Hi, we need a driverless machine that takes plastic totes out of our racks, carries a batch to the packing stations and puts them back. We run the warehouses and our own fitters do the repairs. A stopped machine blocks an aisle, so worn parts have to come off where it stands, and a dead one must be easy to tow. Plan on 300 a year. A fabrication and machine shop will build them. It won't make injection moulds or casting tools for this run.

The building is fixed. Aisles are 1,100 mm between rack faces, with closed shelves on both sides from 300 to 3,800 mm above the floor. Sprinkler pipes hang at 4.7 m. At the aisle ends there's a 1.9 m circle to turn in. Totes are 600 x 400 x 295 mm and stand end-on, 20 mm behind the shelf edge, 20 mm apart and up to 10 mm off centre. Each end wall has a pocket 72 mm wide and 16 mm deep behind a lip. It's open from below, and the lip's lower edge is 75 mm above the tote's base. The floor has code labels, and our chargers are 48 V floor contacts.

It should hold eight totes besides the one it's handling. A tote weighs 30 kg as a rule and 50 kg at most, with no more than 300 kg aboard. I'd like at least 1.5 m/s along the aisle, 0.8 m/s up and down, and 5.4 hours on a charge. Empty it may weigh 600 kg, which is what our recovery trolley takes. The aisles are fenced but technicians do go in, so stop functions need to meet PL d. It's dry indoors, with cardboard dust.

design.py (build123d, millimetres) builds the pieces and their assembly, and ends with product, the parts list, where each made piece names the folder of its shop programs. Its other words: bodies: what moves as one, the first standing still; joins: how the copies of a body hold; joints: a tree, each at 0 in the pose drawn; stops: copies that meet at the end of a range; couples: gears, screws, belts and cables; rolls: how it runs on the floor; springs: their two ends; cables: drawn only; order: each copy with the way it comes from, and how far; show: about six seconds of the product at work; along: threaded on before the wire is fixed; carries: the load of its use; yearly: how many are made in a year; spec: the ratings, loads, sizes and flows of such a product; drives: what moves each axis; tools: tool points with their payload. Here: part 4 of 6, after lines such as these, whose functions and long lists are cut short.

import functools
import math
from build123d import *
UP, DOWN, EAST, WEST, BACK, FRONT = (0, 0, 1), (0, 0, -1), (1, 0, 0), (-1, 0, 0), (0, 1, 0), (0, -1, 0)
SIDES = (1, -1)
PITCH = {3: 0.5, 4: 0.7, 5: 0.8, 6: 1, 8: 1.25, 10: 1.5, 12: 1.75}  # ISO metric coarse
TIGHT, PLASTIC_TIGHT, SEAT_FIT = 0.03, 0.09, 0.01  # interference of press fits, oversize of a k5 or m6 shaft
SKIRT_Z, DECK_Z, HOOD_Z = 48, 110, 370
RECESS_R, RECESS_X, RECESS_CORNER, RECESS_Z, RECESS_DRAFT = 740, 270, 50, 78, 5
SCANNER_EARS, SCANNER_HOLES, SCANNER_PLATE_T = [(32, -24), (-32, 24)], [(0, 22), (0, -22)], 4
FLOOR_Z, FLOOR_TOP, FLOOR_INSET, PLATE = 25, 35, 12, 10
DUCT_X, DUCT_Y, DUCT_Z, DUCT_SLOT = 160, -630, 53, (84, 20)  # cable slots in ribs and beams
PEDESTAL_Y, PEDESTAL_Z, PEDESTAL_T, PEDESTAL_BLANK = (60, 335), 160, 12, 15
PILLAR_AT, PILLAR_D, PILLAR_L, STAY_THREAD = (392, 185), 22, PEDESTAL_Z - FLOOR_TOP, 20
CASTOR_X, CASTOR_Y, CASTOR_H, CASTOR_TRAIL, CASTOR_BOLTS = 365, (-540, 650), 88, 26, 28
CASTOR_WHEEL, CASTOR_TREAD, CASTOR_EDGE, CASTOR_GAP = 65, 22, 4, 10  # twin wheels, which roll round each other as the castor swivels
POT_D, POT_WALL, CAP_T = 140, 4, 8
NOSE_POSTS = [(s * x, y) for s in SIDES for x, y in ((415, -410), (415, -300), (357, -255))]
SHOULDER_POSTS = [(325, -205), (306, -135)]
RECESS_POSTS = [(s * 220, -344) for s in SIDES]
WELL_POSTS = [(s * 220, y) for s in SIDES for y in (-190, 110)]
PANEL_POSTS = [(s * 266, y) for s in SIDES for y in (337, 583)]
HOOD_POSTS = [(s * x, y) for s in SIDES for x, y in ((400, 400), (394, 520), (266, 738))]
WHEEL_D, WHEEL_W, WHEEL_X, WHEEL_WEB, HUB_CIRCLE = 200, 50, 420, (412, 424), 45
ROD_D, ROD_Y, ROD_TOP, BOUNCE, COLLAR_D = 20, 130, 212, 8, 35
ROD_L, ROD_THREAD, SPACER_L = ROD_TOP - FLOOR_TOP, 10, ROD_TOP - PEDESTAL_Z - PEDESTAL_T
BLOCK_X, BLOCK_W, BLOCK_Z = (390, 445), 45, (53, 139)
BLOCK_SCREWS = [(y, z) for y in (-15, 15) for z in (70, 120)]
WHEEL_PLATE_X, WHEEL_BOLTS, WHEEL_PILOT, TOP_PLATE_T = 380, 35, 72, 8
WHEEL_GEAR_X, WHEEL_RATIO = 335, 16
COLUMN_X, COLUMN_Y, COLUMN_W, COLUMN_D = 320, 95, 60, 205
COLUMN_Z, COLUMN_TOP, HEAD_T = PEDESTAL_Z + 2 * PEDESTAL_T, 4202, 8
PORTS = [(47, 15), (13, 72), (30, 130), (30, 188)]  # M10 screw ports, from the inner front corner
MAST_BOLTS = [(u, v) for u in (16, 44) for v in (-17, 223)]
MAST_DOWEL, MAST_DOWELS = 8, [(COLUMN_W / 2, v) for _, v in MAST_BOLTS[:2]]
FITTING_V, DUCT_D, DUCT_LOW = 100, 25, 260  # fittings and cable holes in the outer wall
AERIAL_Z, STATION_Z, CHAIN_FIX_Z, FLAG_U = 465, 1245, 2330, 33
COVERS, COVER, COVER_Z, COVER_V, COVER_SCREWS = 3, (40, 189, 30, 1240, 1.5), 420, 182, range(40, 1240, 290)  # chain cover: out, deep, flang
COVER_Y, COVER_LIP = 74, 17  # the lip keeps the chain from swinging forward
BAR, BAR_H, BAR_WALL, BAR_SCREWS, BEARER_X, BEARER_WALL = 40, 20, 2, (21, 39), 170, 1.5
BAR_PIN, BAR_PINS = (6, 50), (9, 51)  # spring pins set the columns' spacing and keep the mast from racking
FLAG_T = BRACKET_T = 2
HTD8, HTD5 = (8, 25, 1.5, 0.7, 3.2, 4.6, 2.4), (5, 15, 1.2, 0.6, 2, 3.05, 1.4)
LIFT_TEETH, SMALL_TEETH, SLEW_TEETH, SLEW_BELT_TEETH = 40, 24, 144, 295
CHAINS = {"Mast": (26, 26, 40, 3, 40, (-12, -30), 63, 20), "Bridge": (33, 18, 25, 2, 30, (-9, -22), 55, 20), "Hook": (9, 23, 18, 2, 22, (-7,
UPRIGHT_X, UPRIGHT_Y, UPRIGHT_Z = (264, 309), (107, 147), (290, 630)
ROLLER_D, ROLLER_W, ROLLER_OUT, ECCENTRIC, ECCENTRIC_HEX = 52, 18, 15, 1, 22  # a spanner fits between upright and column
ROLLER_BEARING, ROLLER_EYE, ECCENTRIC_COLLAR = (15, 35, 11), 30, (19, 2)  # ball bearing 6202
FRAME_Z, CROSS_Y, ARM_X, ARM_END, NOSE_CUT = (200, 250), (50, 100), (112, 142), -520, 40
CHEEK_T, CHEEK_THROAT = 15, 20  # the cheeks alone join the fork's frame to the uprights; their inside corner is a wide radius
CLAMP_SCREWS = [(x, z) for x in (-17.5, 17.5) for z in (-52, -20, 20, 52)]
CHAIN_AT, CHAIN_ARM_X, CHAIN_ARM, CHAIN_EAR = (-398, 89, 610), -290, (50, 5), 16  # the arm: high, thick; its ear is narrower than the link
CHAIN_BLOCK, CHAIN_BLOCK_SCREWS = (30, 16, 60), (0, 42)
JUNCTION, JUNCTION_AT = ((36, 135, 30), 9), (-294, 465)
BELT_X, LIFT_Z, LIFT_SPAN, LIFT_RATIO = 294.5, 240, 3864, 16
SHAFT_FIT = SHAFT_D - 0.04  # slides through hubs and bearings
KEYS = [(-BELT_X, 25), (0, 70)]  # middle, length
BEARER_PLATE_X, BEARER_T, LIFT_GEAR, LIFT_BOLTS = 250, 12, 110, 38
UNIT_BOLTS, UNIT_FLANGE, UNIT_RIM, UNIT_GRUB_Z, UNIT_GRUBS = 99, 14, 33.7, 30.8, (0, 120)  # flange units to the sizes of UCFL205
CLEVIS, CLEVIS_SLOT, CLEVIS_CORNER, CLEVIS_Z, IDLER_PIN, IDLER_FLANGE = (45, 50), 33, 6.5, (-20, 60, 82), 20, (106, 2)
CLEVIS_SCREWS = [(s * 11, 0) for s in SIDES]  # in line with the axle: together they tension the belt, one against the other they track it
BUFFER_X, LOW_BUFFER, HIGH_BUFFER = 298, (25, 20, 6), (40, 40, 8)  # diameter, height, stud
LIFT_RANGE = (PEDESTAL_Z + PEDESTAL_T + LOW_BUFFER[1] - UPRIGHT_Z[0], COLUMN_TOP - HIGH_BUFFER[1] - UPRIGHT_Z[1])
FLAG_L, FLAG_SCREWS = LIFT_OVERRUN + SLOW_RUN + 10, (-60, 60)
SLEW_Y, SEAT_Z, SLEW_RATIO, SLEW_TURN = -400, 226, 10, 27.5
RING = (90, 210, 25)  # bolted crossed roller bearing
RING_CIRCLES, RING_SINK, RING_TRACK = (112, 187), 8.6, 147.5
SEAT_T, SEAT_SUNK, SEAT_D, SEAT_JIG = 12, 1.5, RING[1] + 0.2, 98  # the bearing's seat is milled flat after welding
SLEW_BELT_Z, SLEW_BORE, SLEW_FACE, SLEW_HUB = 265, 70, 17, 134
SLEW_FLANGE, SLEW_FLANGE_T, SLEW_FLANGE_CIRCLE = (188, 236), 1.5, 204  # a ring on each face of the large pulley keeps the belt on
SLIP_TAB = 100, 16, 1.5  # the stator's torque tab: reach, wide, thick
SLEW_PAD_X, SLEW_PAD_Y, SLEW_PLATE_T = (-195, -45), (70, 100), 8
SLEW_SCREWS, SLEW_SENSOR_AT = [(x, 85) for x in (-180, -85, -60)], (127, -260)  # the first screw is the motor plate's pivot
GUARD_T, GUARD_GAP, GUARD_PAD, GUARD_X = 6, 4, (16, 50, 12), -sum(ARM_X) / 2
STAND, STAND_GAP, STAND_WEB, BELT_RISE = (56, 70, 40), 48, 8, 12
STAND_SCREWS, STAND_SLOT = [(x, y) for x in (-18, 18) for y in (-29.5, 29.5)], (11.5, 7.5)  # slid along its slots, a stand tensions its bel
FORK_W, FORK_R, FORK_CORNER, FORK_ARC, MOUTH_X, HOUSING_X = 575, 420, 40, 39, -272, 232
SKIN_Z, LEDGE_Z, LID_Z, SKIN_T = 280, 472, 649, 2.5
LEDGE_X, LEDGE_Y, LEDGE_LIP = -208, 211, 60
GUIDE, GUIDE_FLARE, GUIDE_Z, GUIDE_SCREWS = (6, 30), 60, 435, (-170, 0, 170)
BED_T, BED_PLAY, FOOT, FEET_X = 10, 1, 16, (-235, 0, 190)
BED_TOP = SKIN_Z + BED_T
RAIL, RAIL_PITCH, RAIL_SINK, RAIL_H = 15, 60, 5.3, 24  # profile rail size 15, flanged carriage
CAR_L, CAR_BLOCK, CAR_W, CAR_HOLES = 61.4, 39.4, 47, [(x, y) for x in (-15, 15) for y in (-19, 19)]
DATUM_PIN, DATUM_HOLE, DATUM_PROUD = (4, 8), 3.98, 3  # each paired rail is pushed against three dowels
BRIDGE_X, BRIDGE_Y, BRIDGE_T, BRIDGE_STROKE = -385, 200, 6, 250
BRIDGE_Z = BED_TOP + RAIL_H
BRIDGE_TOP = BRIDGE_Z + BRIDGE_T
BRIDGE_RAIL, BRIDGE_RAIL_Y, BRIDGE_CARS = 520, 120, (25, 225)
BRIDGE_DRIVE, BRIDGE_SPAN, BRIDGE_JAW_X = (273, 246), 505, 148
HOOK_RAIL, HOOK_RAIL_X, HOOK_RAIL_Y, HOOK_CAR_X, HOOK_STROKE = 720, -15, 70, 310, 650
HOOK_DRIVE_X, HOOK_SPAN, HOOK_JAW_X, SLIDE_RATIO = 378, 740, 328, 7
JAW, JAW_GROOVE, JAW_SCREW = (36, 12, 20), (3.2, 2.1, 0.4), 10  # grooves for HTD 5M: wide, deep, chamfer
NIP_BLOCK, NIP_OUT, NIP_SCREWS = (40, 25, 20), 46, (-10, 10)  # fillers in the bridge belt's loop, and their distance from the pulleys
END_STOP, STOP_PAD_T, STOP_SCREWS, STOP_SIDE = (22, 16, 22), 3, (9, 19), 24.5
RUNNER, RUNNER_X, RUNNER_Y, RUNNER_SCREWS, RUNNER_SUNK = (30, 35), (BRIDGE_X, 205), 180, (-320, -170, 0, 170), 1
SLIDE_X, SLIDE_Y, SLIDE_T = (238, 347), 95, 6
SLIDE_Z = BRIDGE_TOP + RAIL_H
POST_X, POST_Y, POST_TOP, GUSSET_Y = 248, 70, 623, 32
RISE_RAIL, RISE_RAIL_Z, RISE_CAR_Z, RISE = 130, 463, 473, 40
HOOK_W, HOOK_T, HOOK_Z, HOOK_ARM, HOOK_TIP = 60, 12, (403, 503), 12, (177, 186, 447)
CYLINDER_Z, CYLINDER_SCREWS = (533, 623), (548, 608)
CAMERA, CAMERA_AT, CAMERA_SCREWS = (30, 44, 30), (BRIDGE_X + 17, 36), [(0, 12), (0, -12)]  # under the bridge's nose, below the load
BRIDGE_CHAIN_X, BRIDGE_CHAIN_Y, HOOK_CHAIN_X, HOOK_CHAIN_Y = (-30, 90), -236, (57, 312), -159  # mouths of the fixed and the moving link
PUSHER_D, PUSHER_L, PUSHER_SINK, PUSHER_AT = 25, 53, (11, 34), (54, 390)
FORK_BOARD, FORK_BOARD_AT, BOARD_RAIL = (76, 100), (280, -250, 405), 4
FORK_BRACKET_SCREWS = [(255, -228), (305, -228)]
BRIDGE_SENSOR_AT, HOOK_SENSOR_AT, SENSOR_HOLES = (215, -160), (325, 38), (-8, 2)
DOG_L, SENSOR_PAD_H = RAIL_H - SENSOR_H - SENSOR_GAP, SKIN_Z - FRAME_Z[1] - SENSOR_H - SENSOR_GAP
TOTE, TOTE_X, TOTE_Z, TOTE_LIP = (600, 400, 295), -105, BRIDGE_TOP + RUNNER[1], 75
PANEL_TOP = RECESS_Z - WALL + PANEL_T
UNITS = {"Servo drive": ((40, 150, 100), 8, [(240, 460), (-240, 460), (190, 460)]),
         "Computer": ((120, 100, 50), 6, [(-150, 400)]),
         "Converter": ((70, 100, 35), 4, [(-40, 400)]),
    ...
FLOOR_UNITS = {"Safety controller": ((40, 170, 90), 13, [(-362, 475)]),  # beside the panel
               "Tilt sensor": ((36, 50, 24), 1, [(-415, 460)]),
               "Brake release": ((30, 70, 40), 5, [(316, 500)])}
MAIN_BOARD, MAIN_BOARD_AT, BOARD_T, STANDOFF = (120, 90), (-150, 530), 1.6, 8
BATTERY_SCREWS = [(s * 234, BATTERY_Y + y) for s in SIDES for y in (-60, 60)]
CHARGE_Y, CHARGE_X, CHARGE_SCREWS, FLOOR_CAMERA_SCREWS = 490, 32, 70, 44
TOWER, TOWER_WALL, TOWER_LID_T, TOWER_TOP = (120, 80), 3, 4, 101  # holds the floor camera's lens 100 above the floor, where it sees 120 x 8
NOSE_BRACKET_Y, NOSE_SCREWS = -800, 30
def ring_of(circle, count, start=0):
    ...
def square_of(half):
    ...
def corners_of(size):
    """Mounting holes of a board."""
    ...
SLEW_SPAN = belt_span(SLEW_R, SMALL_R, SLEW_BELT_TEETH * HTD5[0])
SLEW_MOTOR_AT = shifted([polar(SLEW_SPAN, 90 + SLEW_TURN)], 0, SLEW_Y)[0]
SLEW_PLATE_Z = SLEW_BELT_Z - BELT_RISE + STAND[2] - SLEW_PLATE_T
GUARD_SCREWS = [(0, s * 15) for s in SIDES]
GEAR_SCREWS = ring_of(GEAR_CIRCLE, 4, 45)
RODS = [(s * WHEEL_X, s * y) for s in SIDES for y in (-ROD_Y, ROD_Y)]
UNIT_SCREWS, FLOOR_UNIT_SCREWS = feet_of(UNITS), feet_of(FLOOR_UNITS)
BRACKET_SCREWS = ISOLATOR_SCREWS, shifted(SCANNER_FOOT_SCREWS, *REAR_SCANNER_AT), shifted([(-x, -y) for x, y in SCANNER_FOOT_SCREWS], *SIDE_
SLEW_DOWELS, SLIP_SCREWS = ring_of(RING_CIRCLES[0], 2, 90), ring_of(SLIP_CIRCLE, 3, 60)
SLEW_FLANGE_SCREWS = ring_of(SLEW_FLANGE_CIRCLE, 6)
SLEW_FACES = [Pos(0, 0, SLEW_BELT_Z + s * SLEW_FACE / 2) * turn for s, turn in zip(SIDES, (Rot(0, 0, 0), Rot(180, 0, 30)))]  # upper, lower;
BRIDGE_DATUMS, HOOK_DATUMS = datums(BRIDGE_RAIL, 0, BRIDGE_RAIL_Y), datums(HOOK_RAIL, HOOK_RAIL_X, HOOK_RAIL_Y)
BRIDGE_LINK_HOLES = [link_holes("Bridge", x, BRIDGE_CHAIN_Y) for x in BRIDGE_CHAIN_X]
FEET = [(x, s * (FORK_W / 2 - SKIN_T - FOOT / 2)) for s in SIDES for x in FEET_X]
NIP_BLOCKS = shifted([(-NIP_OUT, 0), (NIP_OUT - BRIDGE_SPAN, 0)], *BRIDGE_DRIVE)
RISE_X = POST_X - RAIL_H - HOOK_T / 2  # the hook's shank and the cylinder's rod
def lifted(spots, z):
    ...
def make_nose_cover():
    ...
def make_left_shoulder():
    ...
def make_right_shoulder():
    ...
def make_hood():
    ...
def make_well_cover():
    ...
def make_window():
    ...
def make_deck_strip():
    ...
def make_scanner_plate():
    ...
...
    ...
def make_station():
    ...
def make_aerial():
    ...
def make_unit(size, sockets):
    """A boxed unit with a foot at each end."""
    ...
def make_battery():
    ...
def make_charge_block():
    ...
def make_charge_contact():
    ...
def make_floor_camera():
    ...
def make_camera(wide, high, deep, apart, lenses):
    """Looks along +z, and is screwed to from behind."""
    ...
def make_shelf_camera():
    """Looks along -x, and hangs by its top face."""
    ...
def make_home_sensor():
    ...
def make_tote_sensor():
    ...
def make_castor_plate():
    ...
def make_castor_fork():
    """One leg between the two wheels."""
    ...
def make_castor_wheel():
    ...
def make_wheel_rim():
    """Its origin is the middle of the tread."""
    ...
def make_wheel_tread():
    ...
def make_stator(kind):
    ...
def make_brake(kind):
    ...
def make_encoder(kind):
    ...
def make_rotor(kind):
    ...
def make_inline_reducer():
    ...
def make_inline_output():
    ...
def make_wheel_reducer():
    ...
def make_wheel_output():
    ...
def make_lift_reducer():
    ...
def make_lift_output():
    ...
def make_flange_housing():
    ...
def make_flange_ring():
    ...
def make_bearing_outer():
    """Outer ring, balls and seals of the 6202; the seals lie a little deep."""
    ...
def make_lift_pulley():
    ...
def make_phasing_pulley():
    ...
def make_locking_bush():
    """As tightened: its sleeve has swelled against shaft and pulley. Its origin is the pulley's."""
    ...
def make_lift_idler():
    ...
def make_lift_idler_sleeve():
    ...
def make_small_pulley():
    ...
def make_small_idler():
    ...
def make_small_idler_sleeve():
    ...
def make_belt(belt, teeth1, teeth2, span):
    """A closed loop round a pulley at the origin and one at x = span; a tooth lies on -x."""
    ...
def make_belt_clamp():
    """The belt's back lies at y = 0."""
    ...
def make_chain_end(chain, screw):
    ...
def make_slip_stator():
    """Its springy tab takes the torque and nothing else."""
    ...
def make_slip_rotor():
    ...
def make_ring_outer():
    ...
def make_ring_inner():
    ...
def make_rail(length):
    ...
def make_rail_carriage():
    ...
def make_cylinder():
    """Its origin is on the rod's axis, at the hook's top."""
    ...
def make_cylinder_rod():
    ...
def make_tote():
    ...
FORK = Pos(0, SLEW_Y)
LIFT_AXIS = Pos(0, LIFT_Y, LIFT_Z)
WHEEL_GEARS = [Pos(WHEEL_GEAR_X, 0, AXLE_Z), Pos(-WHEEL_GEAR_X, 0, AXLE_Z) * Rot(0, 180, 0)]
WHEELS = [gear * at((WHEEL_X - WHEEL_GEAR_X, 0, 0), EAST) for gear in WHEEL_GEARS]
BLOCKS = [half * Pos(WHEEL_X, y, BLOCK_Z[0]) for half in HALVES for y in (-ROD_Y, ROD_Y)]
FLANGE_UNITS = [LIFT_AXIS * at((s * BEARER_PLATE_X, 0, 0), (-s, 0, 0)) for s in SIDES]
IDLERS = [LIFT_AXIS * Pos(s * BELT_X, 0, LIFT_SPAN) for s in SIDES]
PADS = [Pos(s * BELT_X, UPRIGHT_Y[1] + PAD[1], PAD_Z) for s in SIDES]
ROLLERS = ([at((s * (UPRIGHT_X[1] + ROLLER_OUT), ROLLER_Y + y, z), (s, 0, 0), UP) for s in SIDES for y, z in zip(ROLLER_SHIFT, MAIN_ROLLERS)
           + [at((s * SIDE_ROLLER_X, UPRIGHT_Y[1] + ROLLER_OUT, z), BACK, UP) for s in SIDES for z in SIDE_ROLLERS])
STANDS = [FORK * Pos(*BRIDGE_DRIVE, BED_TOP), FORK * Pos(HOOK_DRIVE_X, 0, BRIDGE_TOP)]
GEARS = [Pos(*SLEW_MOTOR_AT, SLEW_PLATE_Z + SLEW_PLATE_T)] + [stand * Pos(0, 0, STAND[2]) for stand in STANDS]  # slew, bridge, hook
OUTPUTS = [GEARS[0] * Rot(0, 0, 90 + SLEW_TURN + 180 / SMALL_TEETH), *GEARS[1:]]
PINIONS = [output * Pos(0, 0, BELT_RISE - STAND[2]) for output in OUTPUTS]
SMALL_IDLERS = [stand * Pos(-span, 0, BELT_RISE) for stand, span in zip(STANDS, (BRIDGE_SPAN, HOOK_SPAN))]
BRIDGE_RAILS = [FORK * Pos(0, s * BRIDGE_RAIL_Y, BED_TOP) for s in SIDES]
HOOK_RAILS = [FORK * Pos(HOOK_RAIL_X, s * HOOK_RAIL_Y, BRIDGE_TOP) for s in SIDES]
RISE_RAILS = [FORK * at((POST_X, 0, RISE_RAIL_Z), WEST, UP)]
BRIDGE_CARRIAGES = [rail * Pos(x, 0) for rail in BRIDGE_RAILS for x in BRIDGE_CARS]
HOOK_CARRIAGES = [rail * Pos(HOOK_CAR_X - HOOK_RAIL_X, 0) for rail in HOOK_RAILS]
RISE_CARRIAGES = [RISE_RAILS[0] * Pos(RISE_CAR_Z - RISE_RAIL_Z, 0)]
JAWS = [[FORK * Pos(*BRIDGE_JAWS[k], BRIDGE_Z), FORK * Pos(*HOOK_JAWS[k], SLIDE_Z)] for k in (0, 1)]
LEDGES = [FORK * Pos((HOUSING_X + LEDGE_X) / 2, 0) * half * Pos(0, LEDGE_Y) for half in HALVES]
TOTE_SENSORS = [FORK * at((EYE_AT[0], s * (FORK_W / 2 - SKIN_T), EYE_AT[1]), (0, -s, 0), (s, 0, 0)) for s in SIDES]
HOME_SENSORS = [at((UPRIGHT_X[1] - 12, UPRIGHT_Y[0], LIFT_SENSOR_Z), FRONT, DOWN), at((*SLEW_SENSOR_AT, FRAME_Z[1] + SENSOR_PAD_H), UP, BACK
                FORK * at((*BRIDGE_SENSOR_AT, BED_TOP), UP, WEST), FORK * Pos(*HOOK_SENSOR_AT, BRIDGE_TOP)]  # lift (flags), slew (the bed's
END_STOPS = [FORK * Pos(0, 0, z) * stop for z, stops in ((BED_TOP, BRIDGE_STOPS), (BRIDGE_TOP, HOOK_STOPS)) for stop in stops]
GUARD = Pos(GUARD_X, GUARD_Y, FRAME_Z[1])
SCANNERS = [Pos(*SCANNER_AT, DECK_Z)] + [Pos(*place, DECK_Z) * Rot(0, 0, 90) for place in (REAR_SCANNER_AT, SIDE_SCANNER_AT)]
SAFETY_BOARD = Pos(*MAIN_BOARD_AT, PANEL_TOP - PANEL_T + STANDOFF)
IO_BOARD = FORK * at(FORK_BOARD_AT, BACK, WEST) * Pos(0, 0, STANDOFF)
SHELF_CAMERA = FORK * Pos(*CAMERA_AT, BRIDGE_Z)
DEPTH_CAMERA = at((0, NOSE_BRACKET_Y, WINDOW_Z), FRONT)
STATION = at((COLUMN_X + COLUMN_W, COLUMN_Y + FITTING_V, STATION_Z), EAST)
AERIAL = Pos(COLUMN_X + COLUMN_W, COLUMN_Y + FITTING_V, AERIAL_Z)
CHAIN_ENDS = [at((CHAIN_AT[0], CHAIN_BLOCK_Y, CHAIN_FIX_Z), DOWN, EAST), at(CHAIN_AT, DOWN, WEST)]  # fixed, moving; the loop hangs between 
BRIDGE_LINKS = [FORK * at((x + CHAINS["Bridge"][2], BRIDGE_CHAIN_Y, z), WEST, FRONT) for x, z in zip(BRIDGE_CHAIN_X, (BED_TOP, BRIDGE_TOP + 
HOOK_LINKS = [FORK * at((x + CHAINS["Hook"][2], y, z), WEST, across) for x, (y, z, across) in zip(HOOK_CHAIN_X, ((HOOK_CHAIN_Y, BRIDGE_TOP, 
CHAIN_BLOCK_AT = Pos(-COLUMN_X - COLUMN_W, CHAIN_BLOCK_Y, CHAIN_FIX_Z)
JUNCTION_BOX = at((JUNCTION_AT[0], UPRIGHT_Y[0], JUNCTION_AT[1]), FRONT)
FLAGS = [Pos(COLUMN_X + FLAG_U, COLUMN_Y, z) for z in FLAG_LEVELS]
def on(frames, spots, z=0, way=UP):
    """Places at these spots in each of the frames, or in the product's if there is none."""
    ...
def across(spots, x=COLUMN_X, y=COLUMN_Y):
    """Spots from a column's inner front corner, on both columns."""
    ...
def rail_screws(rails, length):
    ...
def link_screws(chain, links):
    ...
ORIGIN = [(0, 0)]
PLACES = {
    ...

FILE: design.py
    "Cheek": on(None, [(UPRIGHT_X[0] - CHEEK_T, 0), (-UPRIGHT_X[0], 0)]),
    "Cross tube": [Pos(0, sum(CROSS_Y) / 2, sum(FRAME_Z) / 2)],
    "Arm": on(None, [(s * sum(ARM_X) / 2, ARM_END) for s in SIDES], sum(FRAME_Z) / 2),
    "Carriage nose": [Pos(0, ARM_END, FRAME_Z[0])],
    "Slew seat": [FORK * Pos(0, 0, SEAT_Z + SEAT_SUNK - SEAT_T)],
    "Clamp pad": PADS,
    "Belt clamp": PADS,
    "Motor pad": [Pos(0, 0, FRAME_Z[1])],
    "Sensor pad": [Pos(*SLEW_SENSOR_AT, FRAME_Z[1])],
    "Guard pad": [GUARD],
    "Nip guard": [FORK * Pos(0, 0, FRAME_Z[1] + GUARD_PAD[2])],
    "Chain arm": [Pos(CHAIN_ARM_X, CHAIN_AT[1] - CHAIN_ARM[1], UPRIGHT_Z[1])],
    "Junction box": [JUNCTION_BOX],
    **{name: ROLLERS for name in ("Roller", "Roller outer ring", "Roller inner ring", "Eccentric")},
    "Roller washer": on(ROLLERS, [(ECCENTRIC, 0)], ROLLER_BEARING[2]),
    "Slew outer ring": [FORK * Pos(0, 0, SEAT_Z)],
    "Slew inner ring": [FORK * Pos(0, 0, SEAT_Z)],
    "Slew pulley": [FORK * Pos(0, 0, SEAT_Z + RING[2])],
    "Slew flange": [FORK * face for face in SLEW_FACES],
    "Slew belt": [FORK * Pos(0, 0, SLEW_BELT_Z) * Rot(0, 0, 90 + SLEW_TURN)],
    "Slew motor plate": [Pos(*SLEW_MOTOR_AT, SLEW_PLATE_Z)],
    "Slew reducer": GEARS[:1],
    "Slew output": OUTPUTS[:1],
    "Slide reducer": GEARS[1:],
    "Slide output": OUTPUTS[1:],
    "Small pulley": PINIONS,
    "Small idler": SMALL_IDLERS,
    "Small idler sleeve": SMALL_IDLERS,
    "Bridge belt": SMALL_IDLERS[:1],
    "Hook belt": SMALL_IDLERS[1:],
    "Motor stand": STANDS,
    "Stand washer": on(STANDS[:1], STAND_SCREWS, -BED_T, DOWN) + on(STANDS[1:], STAND_SCREWS, -BRIDGE_T, DOWN),
    "Back jaw": JAWS[0],
    "Toothed jaw": JAWS[1],
    "Fork bed": [FORK * Pos(0, 0, SKIN_Z)],
    "Slew dowel": on([FORK], SLEW_DOWELS, BED_TOP, DOWN),
    "Slip ring stator": [FORK],
    "Slip ring rotor": [FORK],
    "Datum pin": on([FORK], lifted(BRIDGE_DATUMS, BED_TOP + DATUM_PROUD) + lifted(HOOK_DATUMS, BRIDGE_TOP + DATUM_PROUD), way=DOWN),
    "Bridge chain end": BRIDGE_LINKS,
    "Chain riser": [FORK * Pos(BRIDGE_CHAIN_X[1] + CHAINS["Bridge"][2], BRIDGE_CHAIN_Y, BRIDGE_TOP)],
    "Hook chain end": HOOK_LINKS,
    "Fork skin": [FORK * Pos(0, 0, SKIN_Z)],
    "Fork lid": [FORK * Pos(0, 0, LID_Z - SKIN_T)],
    "Ledge": on(LEDGES, ORIGIN, LEDGE_Z),
    "Guide": on(LEDGES, ORIGIN, GUIDE_Z),
    "Guide nut": on(LEDGES, [(x, SKIN_T) for x in GUIDE_SCREWS], GUIDE_Z, BACK),
    "Housing cheek": [FORK * Pos(HOUSING_X, s * LEDGE_Y, (LEDGE_Z + LID_Z - SKIN_T) / 2) * Rot(90 - 90 * s, 0, 0) for s in SIDES],
    "Skin foot": on([FORK], FEET, BED_TOP),
    "Tote sensor": TOTE_SENSORS,
    "Home sensor": HOME_SENSORS,
    "Board bracket": [FORK * Pos(*FORK_BOARD_AT[:2], BED_TOP)],
    "Fork board": [IO_BOARD],
    "Bridge rail": BRIDGE_RAILS,
    "Bridge carriage": BRIDGE_CARRIAGES,
    "Hook rail": HOOK_RAILS,
    "Hook carriage": HOOK_CARRIAGES,
    "Rise rail": RISE_RAILS,
    "Rise carriage": RISE_CARRIAGES,
    "End stop": END_STOPS,
    "Stop pad": END_STOPS,
    "Nip block": on([FORK], NIP_BLOCKS, BED_TOP),
    "Sensor dog": on([FORK], [(*BRIDGE_SENSOR_AT, BRIDGE_Z - DOG_L), (*HOOK_SENSOR_AT, SLIDE_Z - DOG_L)]),
    "Bridge": [FORK * Pos(0, 0, BRIDGE_Z)],
    "Runner": on([FORK], [(0, s * RUNNER_Y) for s in SIDES], BRIDGE_TOP),
    "Hook slide": [FORK * Pos(0, 0, SLIDE_Z)],
    "Hook post": [FORK * Pos(POST_X, 0, SLIDE_Z + SLIDE_T)],
    "Gusset": on([FORK], [(POST_X + SLIDE_T, s * GUSSET_Y) for s in SIDES], SLIDE_Z + SLIDE_T),
    "Hook": [FORK * Pos(POST_X - RAIL_H, 0, RISE_CAR_Z)],
    "Cylinder": [FORK * Pos(RISE_X, 0, HOOK_Z[1])],
    "Cylinder rod": [FORK * Pos(RISE_X, 0, HOOK_Z[1])],
    "Pusher": on([FORK], [(POST_X, s * PUSHER_AT[0]) for s in SIDES], PUSHER_AT[1], WEST),
    "Shelf camera": [SHELF_CAMERA],
    "Tote": [FORK * Pos(TOTE_X, 0, TOTE_Z)],
}

# Screws: standard, thread, length, places. All go in with medium thread locker, but for those in plastics and lock nuts.
CAP, BUTTON, SUNK, GRUB, HEXAGON = "ISO4762", "ISO7380", "ISO10642", "ISO4026", "ISO4017"
SCREWS = {
    "Castor screw": (BUTTON, 8, 16, on(PLACES["Castor cap"], square_of(CASTOR_BOLTS), CAP_T)),
    "Floor screw": (SUNK, 8, 25, on(None, across([PILLAR_AT], 0, 0), FLOOR_Z, DOWN)),
    "Pillar screw": (CAP, 8, 75, on(None, across([PILLAR_AT], 0, 0), ROD_TOP + TOP_PLATE_T)),
    "Rod screw": (BUTTON, ROD_THREAD, 25, on(None, RODS, FLOOR_Z, DOWN)),
    "Top plate screw": (BUTTON, ROD_THREAD, 40, on(None, RODS, ROD_TOP + TOP_PLATE_T)),
    "Block screw": (BUTTON, 6, 20, on(BLOCKS, [(WHEEL_PLATE_X - WHEEL_X, y, z - BLOCK_Z[0]) for y, z in BLOCK_SCREWS], way=WEST)),
    "Wheel reducer screw": (CAP, 6, 20, on(WHEEL_GEARS, [(WHEEL_PLATE_X + PLATE - WHEEL_GEAR_X, y, z) for y, z in square_of(WHEEL_BOLTS)], way=EAST)),
    "Wheel screw": (CAP, 6, 25, on(WHEELS, ring_of(HUB_CIRCLE, 8), WHEEL_WEB[1] - WHEEL_X)),
    "Unit screw": (CAP, 4, 8, on(None, UNIT_SCREWS, PANEL_TOP + 3)),
    "Floor unit screw": (CAP, 4, 10, on(None, FLOOR_UNIT_SCREWS, FLOOR_TOP + 3)),
    "Bracket screw": (CAP, 5, 12, on(None, [spot for spots in BRACKET_SCREWS for spot in spots], FLOOR_TOP + SCANNER_PLATE_T)),
    "Panel screw": (BUTTON, 5, 12, on(None, PANEL_POSTS, PANEL_TOP)),
    "Board screw": (CAP, 3, 6, on([SAFETY_BOARD], corners_of(MAIN_BOARD), BOARD_T) + on([IO_BOARD], corners_of(FORK_BOARD), BOARD_T)),
    "Battery screw": (CAP, 8, 12, on(None, BATTERY_SCREWS, FLOOR_TOP + 4)),
    "Charge screw": (BUTTON, 5, 16, on(None, [(s * CHARGE_SCREWS, CHARGE_Y) for s in SIDES], FLOOR_Z - 8, DOWN)),
    "Floor camera screw": (CAP, 4, 8, on(None, [(s * FLOOR_CAMERA_SCREWS, 0) for s in SIDES], TOWER_TOP + 3)),
    "Camera bracket screw": (CAP, 5, 12, on(None, [(s * NOSE_SCREWS, NOSE_BRACKET_Y + 22) for s in SIDES], FLOOR_TOP + 3)),
    "Depth camera screw": (CAP, 4, 10, on([DEPTH_CAMERA], [(15, 0), (-15, 0)], -3, DOWN)),
    "Nose screw": (BUTTON, 5, 12, on(None, NOSE_POSTS, DECK_Z) + on(None, RECESS_POSTS, RECESS_Z)),
    "Shoulder screw": (BUTTON, 5, 12, on(None, across(SHOULDER_POSTS, 0, 0), DECK_Z)),
    "Well screw": (BUTTON, 5, 12, on(None, WELL_POSTS, RECESS_Z)),
    "Hood screw": (BUTTON, 5, 12, on(None, HOOD_POSTS, HOOD_Z)),
    "Lamp screw": (BUTTON, 5, 16, on(PLACES["Lamp washer"], ORIGIN, 1.2)),
    "Scanner screw": (SUNK, 4, 12, on(SCANNERS, SCANNER_HOLES, 0, DOWN)),
    "Scanner plate screw": (BUTTON, 5, 16, on(SCANNERS[:1], SCANNER_EARS, SCANNER_PLATE_T)),
    "Foot screw": (CAP, 10, 35, on(None, across(PORTS), COLUMN_Z - PEDESTAL_T, DOWN)),
    "Mast screw": (CAP, 10, 25, on(None, across(MAST_BOLTS), COLUMN_Z)),
    "Head screw": (CAP, 10, 30, on(None, across(PORTS), COLUMN_TOP + HEAD_T)),
    "Tension screw": (HEXAGON, 8, 40, on(IDLERS, CLEVIS_SCREWS, COLUMN_TOP + HEAD_T - LIFT_Z - LIFT_SPAN)),
    "Flange screw": (CAP, 12, 30, on(PLACES["Flange washer"], ORIGIN, 2.5)),
    "Lift reducer screw": (CAP, 8, 20, on([LIFT_AXIS], [(LIFT_GEAR / 2 + PLATE, y, z) for y, z in square_of(LIFT_BOLTS)], way=EAST)),
    "Shaft set screw": (GRUB, 6, 10, on([LIFT_AXIS], [(x, -SHAFT_FIT / 2 - 10) for x in (-BELT_X, -66)], 0, FRONT)
                        + on([unit * Rot(0, 0, turn) for unit in FLANGE_UNITS for turn in UNIT_GRUBS], [(SHAFT_FIT / 2 + 10, 0)], UNIT_GRUB_Z, EAST)),
    "Flag screw": (BUTTON, 4, 8, on(FLAGS, [(0, -FLAG_T, z) for z in FLAG_SCREWS], way=FRONT)),
    "Fitting screw": (BUTTON, 5, 10, on([AERIAL], [(2, 0, s * 12) for s in SIDES], way=EAST) + on([STATION], [(0, s * 48) for s in SIDES], 3)),
    "Chain end screw": (BUTTON, 5, 12, link_screws("Mast", CHAIN_ENDS)),
    "Chain block screw": (BUTTON, 5, 40, on([CHAIN_BLOCK_AT], [(-CHAIN_BLOCK[0], CHAIN_BLOCK[1] / 2, z) for z in CHAIN_BLOCK_SCREWS], way=WEST)),
    "Bridge chain screw": (BUTTON, 4, 10, link_screws("Bridge", BRIDGE_LINKS)),
    "Riser screw": (SUNK, 4, 16, on([FORK], BRIDGE_LINK_HOLES[1], BRIDGE_Z, DOWN)),
    "Hook chain screw": (BUTTON, 3, 8, link_screws("Hook", HOOK_LINKS)),
    "Chain cover screw": (BUTTON, 5, 8, on(PLACES["Chain cover"], [(-COVER[4], COLUMN_Y + COVER_V - COVER_Y, z) for z in COVER_SCREWS], way=WEST)),
    "Junction screw": (CAP, 4, 10, on([JUNCTION_BOX], [(0, s * (JUNCTION[0][1] / 2 + 8)) for s in SIDES], 3)),
    "Tray screw": (CAP, 6, 50, on(PLACES["Tray bar"], across([(u, BAR / 2) for u in BAR_SCREWS], y=0), 0, BACK)),
    "Roller screw": (BUTTON, 8, 10, on(PLACES["Roller washer"], ORIGIN, 2)),
    "Axle screw": (CAP, 8, 60, on(ROLLERS[:4], [(ECCENTRIC, 0)], UPRIGHT_X[0] - UPRIGHT_X[1] - ROLLER_OUT, DOWN)),
    "Side axle screw": (CAP, 8, 55, on(ROLLERS[4:], [(ECCENTRIC, 0)], UPRIGHT_Y[0] - UPRIGHT_Y[1] - ROLLER_OUT, DOWN)),
    "Slew flange screw": (BUTTON, 3, 8, on(PLACES["Slew flange"], SLEW_FLANGE_SCREWS, SLEW_FLANGE_T)),
    "Tab screw": (CAP, 5, 10, on([FORK], [(0, -SLIP_TAB[0])], SEAT_Z + SEAT_SUNK - SEAT_T - SLIP_TAB[2], DOWN)),
    "Slip ring screw": (SUNK, 4, 16, on([FORK], SLIP_SCREWS, BED_TOP)),
    "Clamp screw": (CAP, 5, 20, on(PADS, [(x, 12, z) for x, z in CLAMP_SCREWS], way=BACK)),
    "Outer ring screw": (CAP, 8, 25, on([FORK], ring_of(RING_CIRCLES[1], 12, 15), SEAT_Z + RING[2] - RING_SINK)),
    "Inner ring screw": (CAP, 8, 55, on([FORK], ring_of(RING_CIRCLES[0], 12, 15), BED_TOP)),
    "Slew plate screw": (CAP, 8, 20, on(None, SLEW_SCREWS, SLEW_PLATE_Z + SLEW_PLATE_T)),
    "Guard screw": (BUTTON, 5, 12, on([GUARD], GUARD_SCREWS, GUARD_PAD[2] + GUARD_T)),
    "Reducer screw": (CAP, 5, 16, on(GEARS, GEAR_SCREWS, -STAND_WEB, DOWN)),
    "Pulley set screw": (GRUB, 5, 6, on(PINIONS, [(-13, 0)], 14, WEST)),
    "Stand screw": (CAP, 5, 20, on(PLACES["Stand washer"], ORIGIN, 2)),
    "Stop screw": (CAP, 5, 16, on(END_STOPS[:2], [(u, 0) for u in STOP_SCREWS], -BED_T, DOWN) + on(END_STOPS[2:], [(u, 0) for u in STOP_SCREWS], -BRIDGE_T, DOWN)),
    "Nip screw": (CAP, 5, 16, on(PLACES["Nip block"], [(u, 0) for u in NIP_SCREWS], -BED_T, DOWN)),
    "Dog screw": (CAP, 5, 16, on(PLACES["Sensor dog"], ORIGIN, DOG_L + BRIDGE_T)),
    "Idler screw": (SUNK, 6, 30, on(SMALL_IDLERS, ORIGIN, 10.5)),
    "Jaw screw": (CAP, 4, 16, on([JAWS[k][j] for j in (0, 1) for k in (0, 1)], [(s * JAW_SCREW, 0) for s in SIDES], SLIDE_T)),
    "Bridge rail screw": (CAP, 4, 16, rail_screws(BRIDGE_RAILS, BRIDGE_RAIL)),
    "Hook rail screw": (CAP, 4, 16, rail_screws(HOOK_RAILS, HOOK_RAIL)),
    "Rise rail screw": (CAP, 4, 16, rail_screws(RISE_RAILS, RISE_RAIL)),
    "Bridge screw": (SUNK, 5, 12, on(BRIDGE_CARRIAGES[2:], CAR_HOLES, RAIL_H + BRIDGE_T)),
    "Floating screw": (BUTTON, 5, 12, on(BRIDGE_CARRIAGES[:2], CAR_HOLES, RAIL_H + BRIDGE_T)),
    "Camera screw": (SUNK, 4, 12, on([SHELF_CAMERA], CAMERA_SCREWS, BRIDGE_T)),
    "Slide screw": (CAP, 5, 12, on(HOOK_CARRIAGES, CAR_HOLES, RAIL_H + SLIDE_T)),
    "Hook screw": (CAP, 5, 20, on(RISE_CARRIAGES, CAR_HOLES, RAIL_H + HOOK_T)),
    "Runner screw": (SUNK, 5, 40, on(PLACES["Runner"], [(x, 0) for x in RUNNER_SCREWS], RUNNER[1] - RUNNER_SUNK)),
    "Pusher screw": (CAP, 6, 40, on(PLACES["Pusher"], ORIGIN, PUSHER_SINK[1])),
    "Post screw": (CAP, 4, 12, on([FORK], [(POST_X + SLIDE_T, 0, z) for z in CYLINDER_SCREWS], way=EAST)),
    "Sensor screw": (CAP, 3, 12, on(HOME_SENSORS, [(u, 0) for u in SENSOR_HOLES], 6)),
    "Board bracket screw": (CAP, 5, 10, on([FORK], FORK_BRACKET_SCREWS, BED_TOP + 2)),
    "Skin screw": (BUTTON, 5, 20, on([FORK], FEET, SKIN_Z, DOWN)),
    "Guide screw": (SUNK, 4, 16, on(PLACES["Guide"], [(x, -GUIDE[0]) for x in GUIDE_SCREWS], 0, FRONT)),
    "Tote sensor screw": (BUTTON, 5, 12, on(TOTE_SENSORS, ORIGIN, -SKIN_T, DOWN)),
}
PLACES |= {name: places for name, (*_, places) in SCREWS.items()}


def copies(name, piece=None):
    piece = piece or make_screw(*SCREWS[name][:3])
    return [place * piece for place in PLACES[name]]


if __name__ == "__main__":
    assembly = Compound(children=[
        *copies("Floor plate", make_floor_plate()),  # Floor plate
        *copies("Beam", make_beam()),  # Beam
        *copies("Low rib", make_low_rib()),  # Low rib
        *copies("High rib", make_high_rib()),  # High rib
        *copies("Pedestal web", make_pedestal_web()),  # Pedestal web
        *copies("Pedestal", make_pedestal()),  # Pedestal
        *copies("Right pedestal", make_right_pedestal()),  # Right pedestal
        *copies("Bearing plate", make_bearing_plate()),  # Bearing plate
        *copies("Torque plate", make_torque_plate()),  # Torque plate
        *copies("Castor pot", make_castor_pot()),  # Castor pot
        *copies("Castor cap", make_castor_cap()),  # Castor cap
        *copies("Camera tower", make_camera_tower()),  # Camera tower
        *copies("Tower lid", make_tower_lid()),  # Tower lid
        *copies("Short post", make_short_post()),  # Short post
        *copies("Hood post", make_hood_post()),  # Hood post
        *copies("Deck post", make_deck_post()),  # Deck post
        *copies("Duct guard", make_edge_guard(*DUCT_SLOT, PLATE)),  # Duct guard
        *copies("Castor plate", make_castor_plate()),  # Castor plate
        *copies("Castor fork", make_castor_fork()),  # Castor fork
        *copies("Castor wheel", make_castor_wheel()),  # Castor wheel
        *copies("Pillar", make_pillar()),  # Pillar
        *copies("Guide rod", make_guide_rod()),  # Guide rod
        *copies("Stop collar", make_stop_collar()),  # Stop collar
        *copies("Bush block", make_bush_block()),  # Bush block
        *copies("Plain bush", make_plain_bush()),  # Plain bush
        *copies("Spring", make_spring()),  # Spring
        *copies("Wheel plate", make_wheel_plate()),  # Wheel plate
        *copies("Top plate", make_top_plate()),  # Top plate
        *copies("Tie spacer", make_tie_spacer()),  # Tie spacer
        *copies("Wheel reducer", make_wheel_reducer()),  # Wheel reducer
        *copies("Wheel output", make_wheel_output()),  # Wheel output
        *copies("Wheel rim", make_wheel_rim()),  # Wheel rim

        *copies("Wheel tread", make_wheel_tread()),  # Wheel tread
        *copies("Wheel stator", make_stator("Wheel")),  # Wheel stator
        *copies("Wheel rotor", make_rotor("Wheel")),  # Wheel rotor
        *copies("Wheel brake", make_brake("Wheel")),  # Wheel brake
        *copies("Wheel encoder", make_encoder("Wheel")),  # Wheel encoder
        *copies("Lift stator", make_stator("Lift")),  # Lift stator
        *copies("Lift rotor", make_rotor("Lift")),  # Lift rotor
        *copies("Lift brake", make_brake("Lift")),  # Lift brake
        *copies("Lift encoder", make_encoder("Lift")),  # Lift encoder
        *copies("Slew stator", make_stator("Slew")),  # Slew stator
        *copies("Slew rotor", make_rotor("Slew")),  # Slew rotor
        *copies("Slew brake", make_brake("Slew")),  # Slew brake
        *copies("Slew encoder", make_encoder("Slew")),  # Slew encoder
        *copies("Slide stator", make_stator("Slide")),  # Slide stator
        *copies("Slide rotor", make_rotor("Slide")),  # Slide rotor
        *copies("Slide brake", make_brake("Slide")),  # Slide brake
        *copies("Slide encoder", make_encoder("Slide")),  # Slide encoder
        *copies("Panel", make_panel()),  # Panel
        *copies("Servo drive", make_unit(*UNITS["Servo drive"][:2])),  # Servo drive
        *copies("Computer", make_unit(*UNITS["Computer"][:2])),  # Computer
        *copies("Converter", make_unit(*UNITS["Converter"][:2])),  # Converter
        *copies("Braking resistor", make_unit(*UNITS["Braking resistor"][:2])),  # Braking resistor
        *copies("Contactor", make_unit(*UNITS["Contactor"][:2])),  # Contactor
        *copies("Fuse holder", make_unit(*UNITS["Fuse holder"][:2])),  # Fuse holder
        *copies("Control fuse", make_unit(*UNITS["Control fuse"][:2])),  # Control fuse
        *copies("Terminal block", make_unit(*UNITS["Terminal block"][:2])),  # Terminal block
        *copies("Safety controller", make_unit(*FLOOR_UNITS["Safety controller"][:2])),  # Safety controller
        *copies("Tilt sensor", make_unit(*FLOOR_UNITS["Tilt sensor"][:2])),  # Tilt sensor
        *copies("Brake release", make_unit(*FLOOR_UNITS["Brake release"][:2])),  # Brake release
        *copies("Safety board", make_safety_board()),  # Safety board
        *copies("Standoff", make_ring(3, 4.2, STANDOFF)),  # Standoff
        *copies("Battery", make_battery()),  # Battery
        *copies("Charge block", make_charge_block()),  # Charge block
        *copies("Charge contact", make_charge_contact()),  # Charge contact
        *copies("Floor camera", make_floor_camera()),  # Floor camera
        *copies("Camera bracket", make_camera_bracket()),  # Camera bracket
        *copies("Depth camera", make_camera(90, 28, 25, 15, (-25, 0, 25))),  # Depth camera
        *copies("Bumper", make_bumper()),  # Bumper
        *copies("Nose cover", make_nose_cover()),  # Nose cover
        *copies("Left shoulder", make_left_shoulder()),  # Left shoulder
        *copies("Right shoulder", make_right_shoulder()),  # Right shoulder
        *copies("Hood", make_hood()),  # Hood
        *copies("Well cover", make_well_cover()),  # Well cover
        *copies("Window", make_window()),  # Window
        *copies("Lamp", make_lamp()),  # Lamp
        *copies("Lamp washer", make_ring(5.3, 15, 1.2)),  # Lamp washer
        *copies("Deck strip", make_deck_strip()),  # Deck strip
        *copies("Corner plug", make_corner_plug()),  # Corner plug
        *copies("Scanner plate", make_scanner_plate()),  # Scanner plate
        *copies("Scanner bracket", make_scanner_bracket()),  # Scanner bracket
        *copies("Scanner", make_scanner()),  # Scanner
        *copies("Stop ring", make_ring(22.3, 44, 1)),  # Stop ring
        *copies("Stop button", make_stop_button()),  # Stop button
        *copies("Stop head", make_stop_head()),  # Stop head
        *copies("Isolator bracket", make_isolator_bracket()),  # Isolator bracket
        *copies("Isolator", make_isolator()),  # Isolator
        *copies("Isolator knob", make_isolator_knob()),  # Isolator knob
        *copies("Panel nut", make_nut(22, 28, 6)),  # Panel nut
        *copies("Left column", make_left_column()),  # Left column
        *copies("Right column", make_right_column()),  # Right column
        *copies("Foot plate", make_foot_plate()),  # Foot plate
        *copies("Mast dowel", make_spring_pin(MAST_DOWEL + TIGHT, 2 * PEDESTAL_T)),  # Mast dowel
        *copies("Grommet", make_edge_guard(DUCT_D, DUCT_D, 7)),  # Grommet
        *copies("Head plate", make_head_plate()),  # Head plate
        *copies("Clevis", make_clevis()),  # Clevis
        *copies("Lock nut", make_nut(8, 13, 6.8)),  # Lock nut
        *copies("Idler pin", make_pin(IDLER_PIN + SEAT_FIT, CLEVIS[0])),  # Idler pin
        *copies("Lift idler", make_lift_idler()),  # Lift idler
        *copies("Lift idler sleeve", make_lift_idler_sleeve()),  # Lift idler sleeve
        *copies("Low buffer", make_buffer(*LOW_BUFFER)),  # Low buffer
        *copies("High buffer", make_buffer(*HIGH_BUFFER)),  # High buffer
        *copies("Lift shaft", make_lift_shaft()),  # Lift shaft
        *copies("Pulley key", make_key(KEYS[0][1])),  # Pulley key
        *copies("Reducer key", make_key(KEYS[1][1])),  # Reducer key
        *copies("Lift reducer", make_lift_reducer()),  # Lift reducer
        *copies("Lift output", make_lift_output()),  # Lift output
        *copies("Flange housing", make_flange_housing()),  # Flange housing
        *copies("Flange ring", make_flange_ring()),  # Flange ring
        *copies("Flange washer", make_ring(13, 24, 2.5)),  # Flange washer
        *copies("Lift pulley", make_lift_pulley()),  # Lift pulley
        *copies("Phasing pulley", make_phasing_pulley()),  # Phasing pulley
        *copies("Locking bush", make_locking_bush()),  # Locking bush
        *copies("Lift belt", make_belt(HTD8, LIFT_TEETH, LIFT_TEETH, LIFT_SPAN)),  # Lift belt
        *copies("Limit flag", make_limit_flag()),  # Limit flag
        *copies("Aerial bracket", make_aerial_bracket()),  # Aerial bracket
        *copies("Aerial", make_aerial()),  # Aerial
        *copies("Aerial nut", make_nut(6.3, 9, 3)),  # Aerial nut
        *copies("Station", make_station()),  # Station
        *copies("Station head", make_stop_head()),  # Station head
        *copies("Chain end", make_chain_end("Mast", 5)),  # Chain end
        *copies("Chain block", make_chain_block()),  # Chain block
        *copies("Chain cover", make_chain_cover()),  # Chain cover
        *copies("Tray", make_tray()),  # Tray
        *copies("Tray guide", make_tray_guide()),  # Tray guide
        *copies("Tray bar", make_tray_bar()),  # Tray bar
        *copies("Bar insert", make_bar_insert()),  # Bar insert
        *copies("Bar pin", make_spring_pin(BAR_PIN[0] + TIGHT, BAR_PIN[1])),  # Bar pin
        *copies("Tray bearer", make_tray_bearer()),  # Tray bearer
        *copies("Left upright", make_left_upright()),  # Left upright
        *copies("Right upright", make_right_upright()),  # Right upright
        *copies("Cheek", make_cheek()),  # Cheek
        *copies("Cross tube", make_cross_tube()),  # Cross tube
        *copies("Arm", make_arm()),  # Arm
        *copies("Carriage nose", make_carriage_nose()),  # Carriage nose
        *copies("Slew seat", make_slew_seat()),  # Slew seat
        *copies("Clamp pad", make_clamp_pad()),  # Clamp pad
        *copies("Belt clamp", make_belt_clamp()),  # Belt clamp
        *copies("Motor pad", make_motor_pad()),  # Motor pad
        *copies("Sensor pad", make_sensor_pad()),  # Sensor pad
        *copies("Guard pad", make_guard_pad()),  # Guard pad
        *copies("Nip guard", make_nip_guard()),  # Nip guard
        *copies("Chain arm", make_chain_arm()),  # Chain arm
        *copies("Junction box", make_unit(*JUNCTION)),  # Junction box
        *copies("Roller", make_roller()),  # Roller
        *copies("Roller outer ring", make_bearing_outer()),  # Roller outer ring
        *copies("Roller inner ring", make_ring(ROLLER_BEARING[0], 21.4, ROLLER_BEARING[2])),  # Roller inner ring
        *copies("Eccentric", make_eccentric()),  # Eccentric
        *copies("Roller washer", make_ring(8.4, 24, 2)),  # Roller washer
        *copies("Slew outer ring", make_ring_outer()),  # Slew outer ring
        *copies("Slew inner ring", make_ring_inner()),  # Slew inner ring
        *copies("Slew pulley", make_slew_pulley()),  # Slew pulley
        *copies("Slew flange", make_slew_flange()),  # Slew flange
        *copies("Slew belt", make_belt(HTD5, SLEW_TEETH, SMALL_TEETH, SLEW_SPAN)),  # Slew belt
        *copies("Slew motor plate", make_slew_motor_plate()),  # Slew motor plate
        *copies("Slew reducer", make_inline_reducer()),  # Slew reducer
        *copies("Slew output", make_inline_output()),  # Slew output
        *copies("Slide reducer", make_inline_reducer()),  # Slide reducer
        *copies("Slide output", make_inline_output()),  # Slide output
        *copies("Small pulley", make_small_pulley()),  # Small pulley
        *copies("Small idler", make_small_idler()),  # Small idler
        *copies("Small idler sleeve", make_small_idler_sleeve()),  # Small idler sleeve
        *copies("Bridge belt", make_belt(HTD5, SMALL_TEETH, SMALL_TEETH, BRIDGE_SPAN)),  # Bridge belt
        *copies("Hook belt", make_belt(HTD5, SMALL_TEETH, SMALL_TEETH, HOOK_SPAN)),  # Hook belt
        *copies("Motor stand", make_motor_stand()),  # Motor stand
        *copies("Stand washer", make_ring(5.3, 15, 2)),  # Stand washer
        *copies("Back jaw", make_back_jaw()),  # Back jaw
        *copies("Toothed jaw", make_toothed_jaw()),  # Toothed jaw
        *copies("Fork bed", make_fork_bed()),  # Fork bed
        *copies("Slew dowel", make_spring_pin(MAST_DOWEL + TIGHT, 2 * PEDESTAL_T)),  # Slew dowel
        *copies("Slip ring stator", make_slip_stator()),  # Slip ring stator
        *copies("Slip ring rotor", make_slip_rotor()),  # Slip ring rotor
        *copies("Datum pin", make_pin(*DATUM_PIN, 0.4)),  # Datum pin
        *copies("Bridge chain end", make_chain_end("Bridge", 4)),  # Bridge chain end
        *copies("Chain riser", make_chain_riser()),  # Chain riser
        *copies("Hook chain end", make_chain_end("Hook", 3)),  # Hook chain end
        *copies("Fork skin", make_fork_skin()),  # Fork skin
        *copies("Fork lid", make_fork_lid()),  # Fork lid
        *copies("Ledge", make_ledge()),  # Ledge
        *copies("Guide", make_guide()),  # Guide
        *copies("Guide nut", make_lock_nut(4, 7, 3.2, 5)),  # Guide nut
        *copies("Housing cheek", make_housing_cheek()),  # Housing cheek
        *copies("Skin foot", make_skin_foot()),  # Skin foot
        *copies("Tote sensor", make_tote_sensor()),  # Tote sensor
        *copies("Home sensor", make_home_sensor()),  # Home sensor
        *copies("Board bracket", make_board_bracket()),  # Board bracket
        *copies("Fork board", make_fork_board()),  # Fork board
        *copies("Bridge rail", make_rail(BRIDGE_RAIL)),  # Bridge rail
        *copies("Bridge carriage", make_rail_carriage()),  # Bridge carriage
        *copies("Hook rail", make_rail(HOOK_RAIL)),  # Hook rail
        *copies("Hook carriage", make_rail_carriage()),  # Hook carriage
        *copies("Rise rail", make_rail(RISE_RAIL)),  # Rise rail
        *copies("Rise carriage", make_rail_carriage()),  # Rise carriage
        *copies("End stop", make_end_stop()),  # End stop
        *copies("Stop pad", make_stop_pad()),  # Stop pad
        *copies("Nip block", make_nip_block()),  # Nip block
        *copies("Sensor dog", make_sensor_dog()),  # Sensor dog
        *copies("Bridge", make_bridge()),  # Bridge
        *copies("Runner", make_runner()),  # Runner
        *copies("Hook slide", make_hook_slide()),  # Hook slide
        *copies("Hook post", make_hook_post()),  # Hook post
        *copies("Gusset", make_gusset()),  # Gusset
        *copies("Hook", make_hook()),  # Hook
        *copies("Cylinder", make_cylinder()),  # Cylinder
        *copies("Cylinder rod", make_cylinder_rod()),  # Cylinder rod
        *copies("Pusher", make_pusher()),  # Pusher
        *copies("Shelf camera", make_shelf_camera()),  # Shelf camera
        *copies("Tote", make_tote()),  # Tote
        *copies("Castor screw"),  # Castor screw
        *copies("Floor screw"),  # Floor screw
        *copies("Pillar screw"),  # Pillar screw
        *copies("Rod screw"),  # Rod screw
        *copies("Top plate screw"),  # Top plate screw
        *copies("Block screw"),  # Block screw
        *copies("Wheel reducer screw"),  # Wheel reducer screw
        *copies("Wheel screw"),  # Wheel screw
        *copies("Unit screw"),  # Unit screw
        *copies("Floor unit screw"),  # Floor unit screw
        *copies("Bracket screw"),  # Bracket screw
        *copies("Panel screw"),  # Panel screw
        *copies("Board screw"),  # Board screw
        *copies("Battery screw"),  # Battery screw
        *copies("Charge screw"),  # Charge screw
        *copies("Floor camera screw"),  # Floor camera screw
        *copies("Camera bracket screw"),  # Camera bracket screw
        *copies("Depth camera screw"),  # Depth camera screw
        *copies("Nose screw"),  # Nose screw
        *copies("Shoulder screw"),  # Shoulder screw
        *copies("Well screw"),  # Well screw
        *copies("Hood screw"),  # Hood screw
        *copies("Lamp screw"),  # Lamp screw
        *copies("Scanner screw"),  # Scanner screw
        *copies("Scanner plate screw"),  # Scanner plate screw
        *copies("Foot screw"),  # Foot screw
        *copies("Mast screw"),  # Mast screw
        *copies("Head screw"),  # Head screw
        *copies("Tension screw", make_bolt(*SCREWS["Tension screw"][1:3], 13, 5.3)),  # Tension screw
        *copies("Flange screw"),  # Flange screw
        *copies("Lift reducer screw"),  # Lift reducer screw
        *copies("Shaft set screw"),  # Shaft set screw
        *copies("Flag screw"),  # Flag screw
        *copies("Fitting screw"),  # Fitting screw
        *copies("Chain end screw"),  # Chain end screw
        *copies("Chain block screw"),  # Chain block screw
        *copies("Bridge chain screw"),  # Bridge chain screw
        *copies("Riser screw"),  # Riser screw
        *copies("Hook chain screw"),  # Hook chain screw
        *copies("Chain cover screw"),  # Chain cover screw
        *copies("Junction screw"),  # Junction screw
        *copies("Tray screw"),  # Tray screw
        *copies("Roller screw"),  # Roller screw
        *copies("Axle screw"),  # Axle screw
        *copies("Side axle screw"),  # Side axle screw
        *copies("Slew flange screw"),  # Slew flange screw
        *copies("Tab screw"),  # Tab screw
        *copies("Slip ring screw"),  # Slip ring screw
        *copies("Clamp screw"),  # Clamp screw
        *copies("Outer ring screw"),  # Outer ring screw
        *copies("Inner ring screw"),  # Inner ring screw
        *copies("Slew plate screw"),  # Slew plate screw
        *copies("Guard screw"),  # Guard screw
        *copies("Reducer screw"),  # Reducer screw
        *copies("Pulley set screw"),  # Pulley set screw
        *copies("Stand screw"),  # Stand screw
        *copies("Stop screw"),  # Stop screw
        *copies("Nip screw"),  # Nip screw
        *copies("Dog screw"),  # Dog screw
        *copies("Idler screw"),  # Idler screw
        *copies("Jaw screw"),  # Jaw screw
        *copies("Bridge rail screw"),  # Bridge rail screw
        *copies("Hook rail screw"),  # Hook rail screw
        *copies("Rise rail screw"),  # Rise rail screw
        *copies("Bridge screw"),  # Bridge screw
        *copies("Floating screw"),  # Floating screw
        *copies("Camera screw"),  # Camera screw
        *copies("Slide screw"),  # Slide screw
        *copies("Hook screw"),  # Hook screw
        *copies("Runner screw"),  # Runner screw
        *copies("Pusher screw"),  # Pusher screw
        *copies("Post screw"),  # Post screw
        *copies("Sensor screw"),  # Sensor screw
        *copies("Board bracket screw"),  # Board bracket screw
        *copies("Skin screw"),  # Skin screw
        *copies("Guide screw"),  # Guide screw
        *copies("Tote sensor screw"),  # Tote sensor screw
    ])


def each(*names):
    return [f"{name}-{k + 1}" for name in names for k in range(len(PLACES[name]))]


def share(k, n, *names):
    """The k-th of n equal shares of each of these pieces' copies."""
    return [copy for name in names for copy in each(name)[k * len(PLACES[name]) // n:(k + 1) * len(PLACES[name]) // n]]


def pairs(a, b, how):
    """Joins each copy of a to the copy of b in whose share it lies."""
    return [[copy, each(b)[k * len(PLACES[b]) // len(PLACES[a])], how] for k, copy in enumerate(each(a))]


def all_pairs(a, b, how):
    return [[p, q, how] for p in each(a) for q in each(b)]


def spot(place, *point):
    return [round(v, 3) for v in (place * Pos(*(point or (0, 0, 0)))).position]


def made(material, finish, *names):
    return {name: {"folder": name.lower().replace(" ", "_"), "material": material, "finish": finish} for name in names}


def bought(name, material, finish, grams, *threads, **more):
    return {"bought": name, "material": material, "finish": finish, "grams": grams, **({"threads": [t for some in threads for t in some]} if threads else {}), **more}


def thread(d, spots, way, length, male=False, pitch=None):
    return [{"male": male, "d": d, "pitch": pitch or PITCH[d], "from": list(p), "to": list(Vector(p) + Vector(way) * length)} for p in spots]


def motor(kind, name, grams):
    parts = zip(("stator", "rotor", "brake", "encoder"), ("aluminium 6061", "steel", "steel", "aluminium 6061"), ("black paint", "bright steel", "dark grey paint", "black plastic"), grams)
    return {f"{kind} {part}": bought(name, *rest) for part, *rest in parts}


def motor_copies(kind, k=0, n=1):
    return share(k, n, *[f"{kind} {part}" for part in ("stator", "brake", "encoder")])


def hinge(name, body, place, axis=None):
    return {"name": name, "type": "hinge", "on": body, "moves": name, "at": spot(place), "axis": list(axis or Plane(place).z_dir)}


def slide(name, body, moves, point, axis, span):
    return {"name": name, "type": "slide", "on": body, "moves": moves, "at": list(point), "axis": list(axis), "range": list(span)}


def put(names, way=UP, travel=60):
    return {"put": each(names) if isinstance(names, str) else names, "from": list(way), "travel": travel}


def group(name, steps, way=UP, travel=300, **more):
    return [{"group": name, "steps": steps}, {"put": [f"@{name}"], **(more or {"from": list(way), "travel": travel})}]


def drive_in(names, travel=0):
    """Screws, each along its own axis."""
    steps = {}
    for copy in each(names) if isinstance(names, str) else names:
        name, _, number = copy.rpartition("-")
        steps.setdefault(tuple(round(v, 4) for v in Plane(PLACES[name][int(number) - 1]).z_dir), []).append(copy)
    return [put(some, way, travel or SCREWS[some[0].rpartition("-")[0]][2] + 3) for way, some in steps.items()]


def screw_rails(axis, push):
    """The carriages are pushed aside from the screws that they cover."""
    name = f"{axis} rail screw"
    covered = [copy for copy, place in zip(each(name), PLACES[name]) if any((place.position - car.position).length < CAR_L / 2 + 5 for car in PLACES[f"{axis} carriage"])]
    return [*drive_in([copy for copy in each(name) if copy not in covered]), *[{**step, "aside": {car: list(push) for car in each(f"{axis} carriage")}} for step in drive_in(covered)]]


def threaded(name):
    return {"put": each(name), "in_place": "threaded"}


WHEEL_MOTOR = "right-angle planetary servo gearmotor 48 V 750 W, 2.4 N m, 16:1, flange output, with encoder and 24 V spring brake 3.2 N m, on flying leads"
LIFT_MOTOR = "right-angle planetary servo gearmotor 48 V 1500 W, 4.8 N m, 16:1, hollow shaft 25, with absolute encoder and 24 V spring brake 8 N m, on flying leads"
SLEW_MOTOR = "planetary servo gearmotor 48 V 400 W, 1.27 N m, 10:1, 1500 N radial, with absolute encoder, 24 V spring brake and built-in CAN drive"
SLIDE_MOTOR = "planetary servo gearmotor 48 V 400 W, 1.27 N m, 7:1, 1500 N radial, with encoder, 24 V spring brake 1.3 N m and built-in CAN drive"
CASTOR = f"low twin-wheel swivel castor for guided vehicles, two wheels {CASTOR_WHEEL} x {CASTOR_TREAD} polyurethane, {CASTOR_H} high, 350 kg"
DRIVE_WHEEL = "drive wheel 200 x 50, antistatic polyurethane on aluminium, 8 holes on 45"
FLANGE_UNIT = "oval flanged bearing unit, shaft 25, bolts 99 apart"
SLEW_RING = "bolted crossed roller bearing 90 x 210 x 25, static 76.8 kN"
LIFT_IDLER, SMALL_IDLER = "toothed idler HTD 8M, 40 teeth, with two flanges, on two ball bearings, bore 20", "toothed idler HTD 5M, 24 teeth, on two ball bearings"
STOP_BUTTON, ISOLATOR = "emergency stop button 22 mm with yellow ring, twist release, 2 NC, 24 V 3 A", "battery isolator switch 60 V 125 A with removable key"
STATION_NAME, CHARGER = "control station 24 V with stop button 2 NC, start button, spring-return key switch and 8-pole M12 socket with bridging cap", "charging contact plate, two poles, 60 V 60 A"
CYLINDER = f"electric cylinder 24 V 10 W, lead screw, stroke {RISE}, 60 N, with end switches"
SLIP_RING = "slip ring 54 across with torque tab, four ways 25 A and eight ways 2 A for 24 V and CAN"
CHAIN_RUNS = {"Mast": (CHAIN_FIX_Z, [CHAIN_AT[2] + z for z in LIFT_RANGE]),
              **{chain: (fixed, (home, home - stroke)) for chain, (fixed, home), stroke in (("Bridge", BRIDGE_CHAIN_X, BRIDGE_STROKE), ("Hook", HOOK_CHAIN_X, HOOK_STROKE))}}
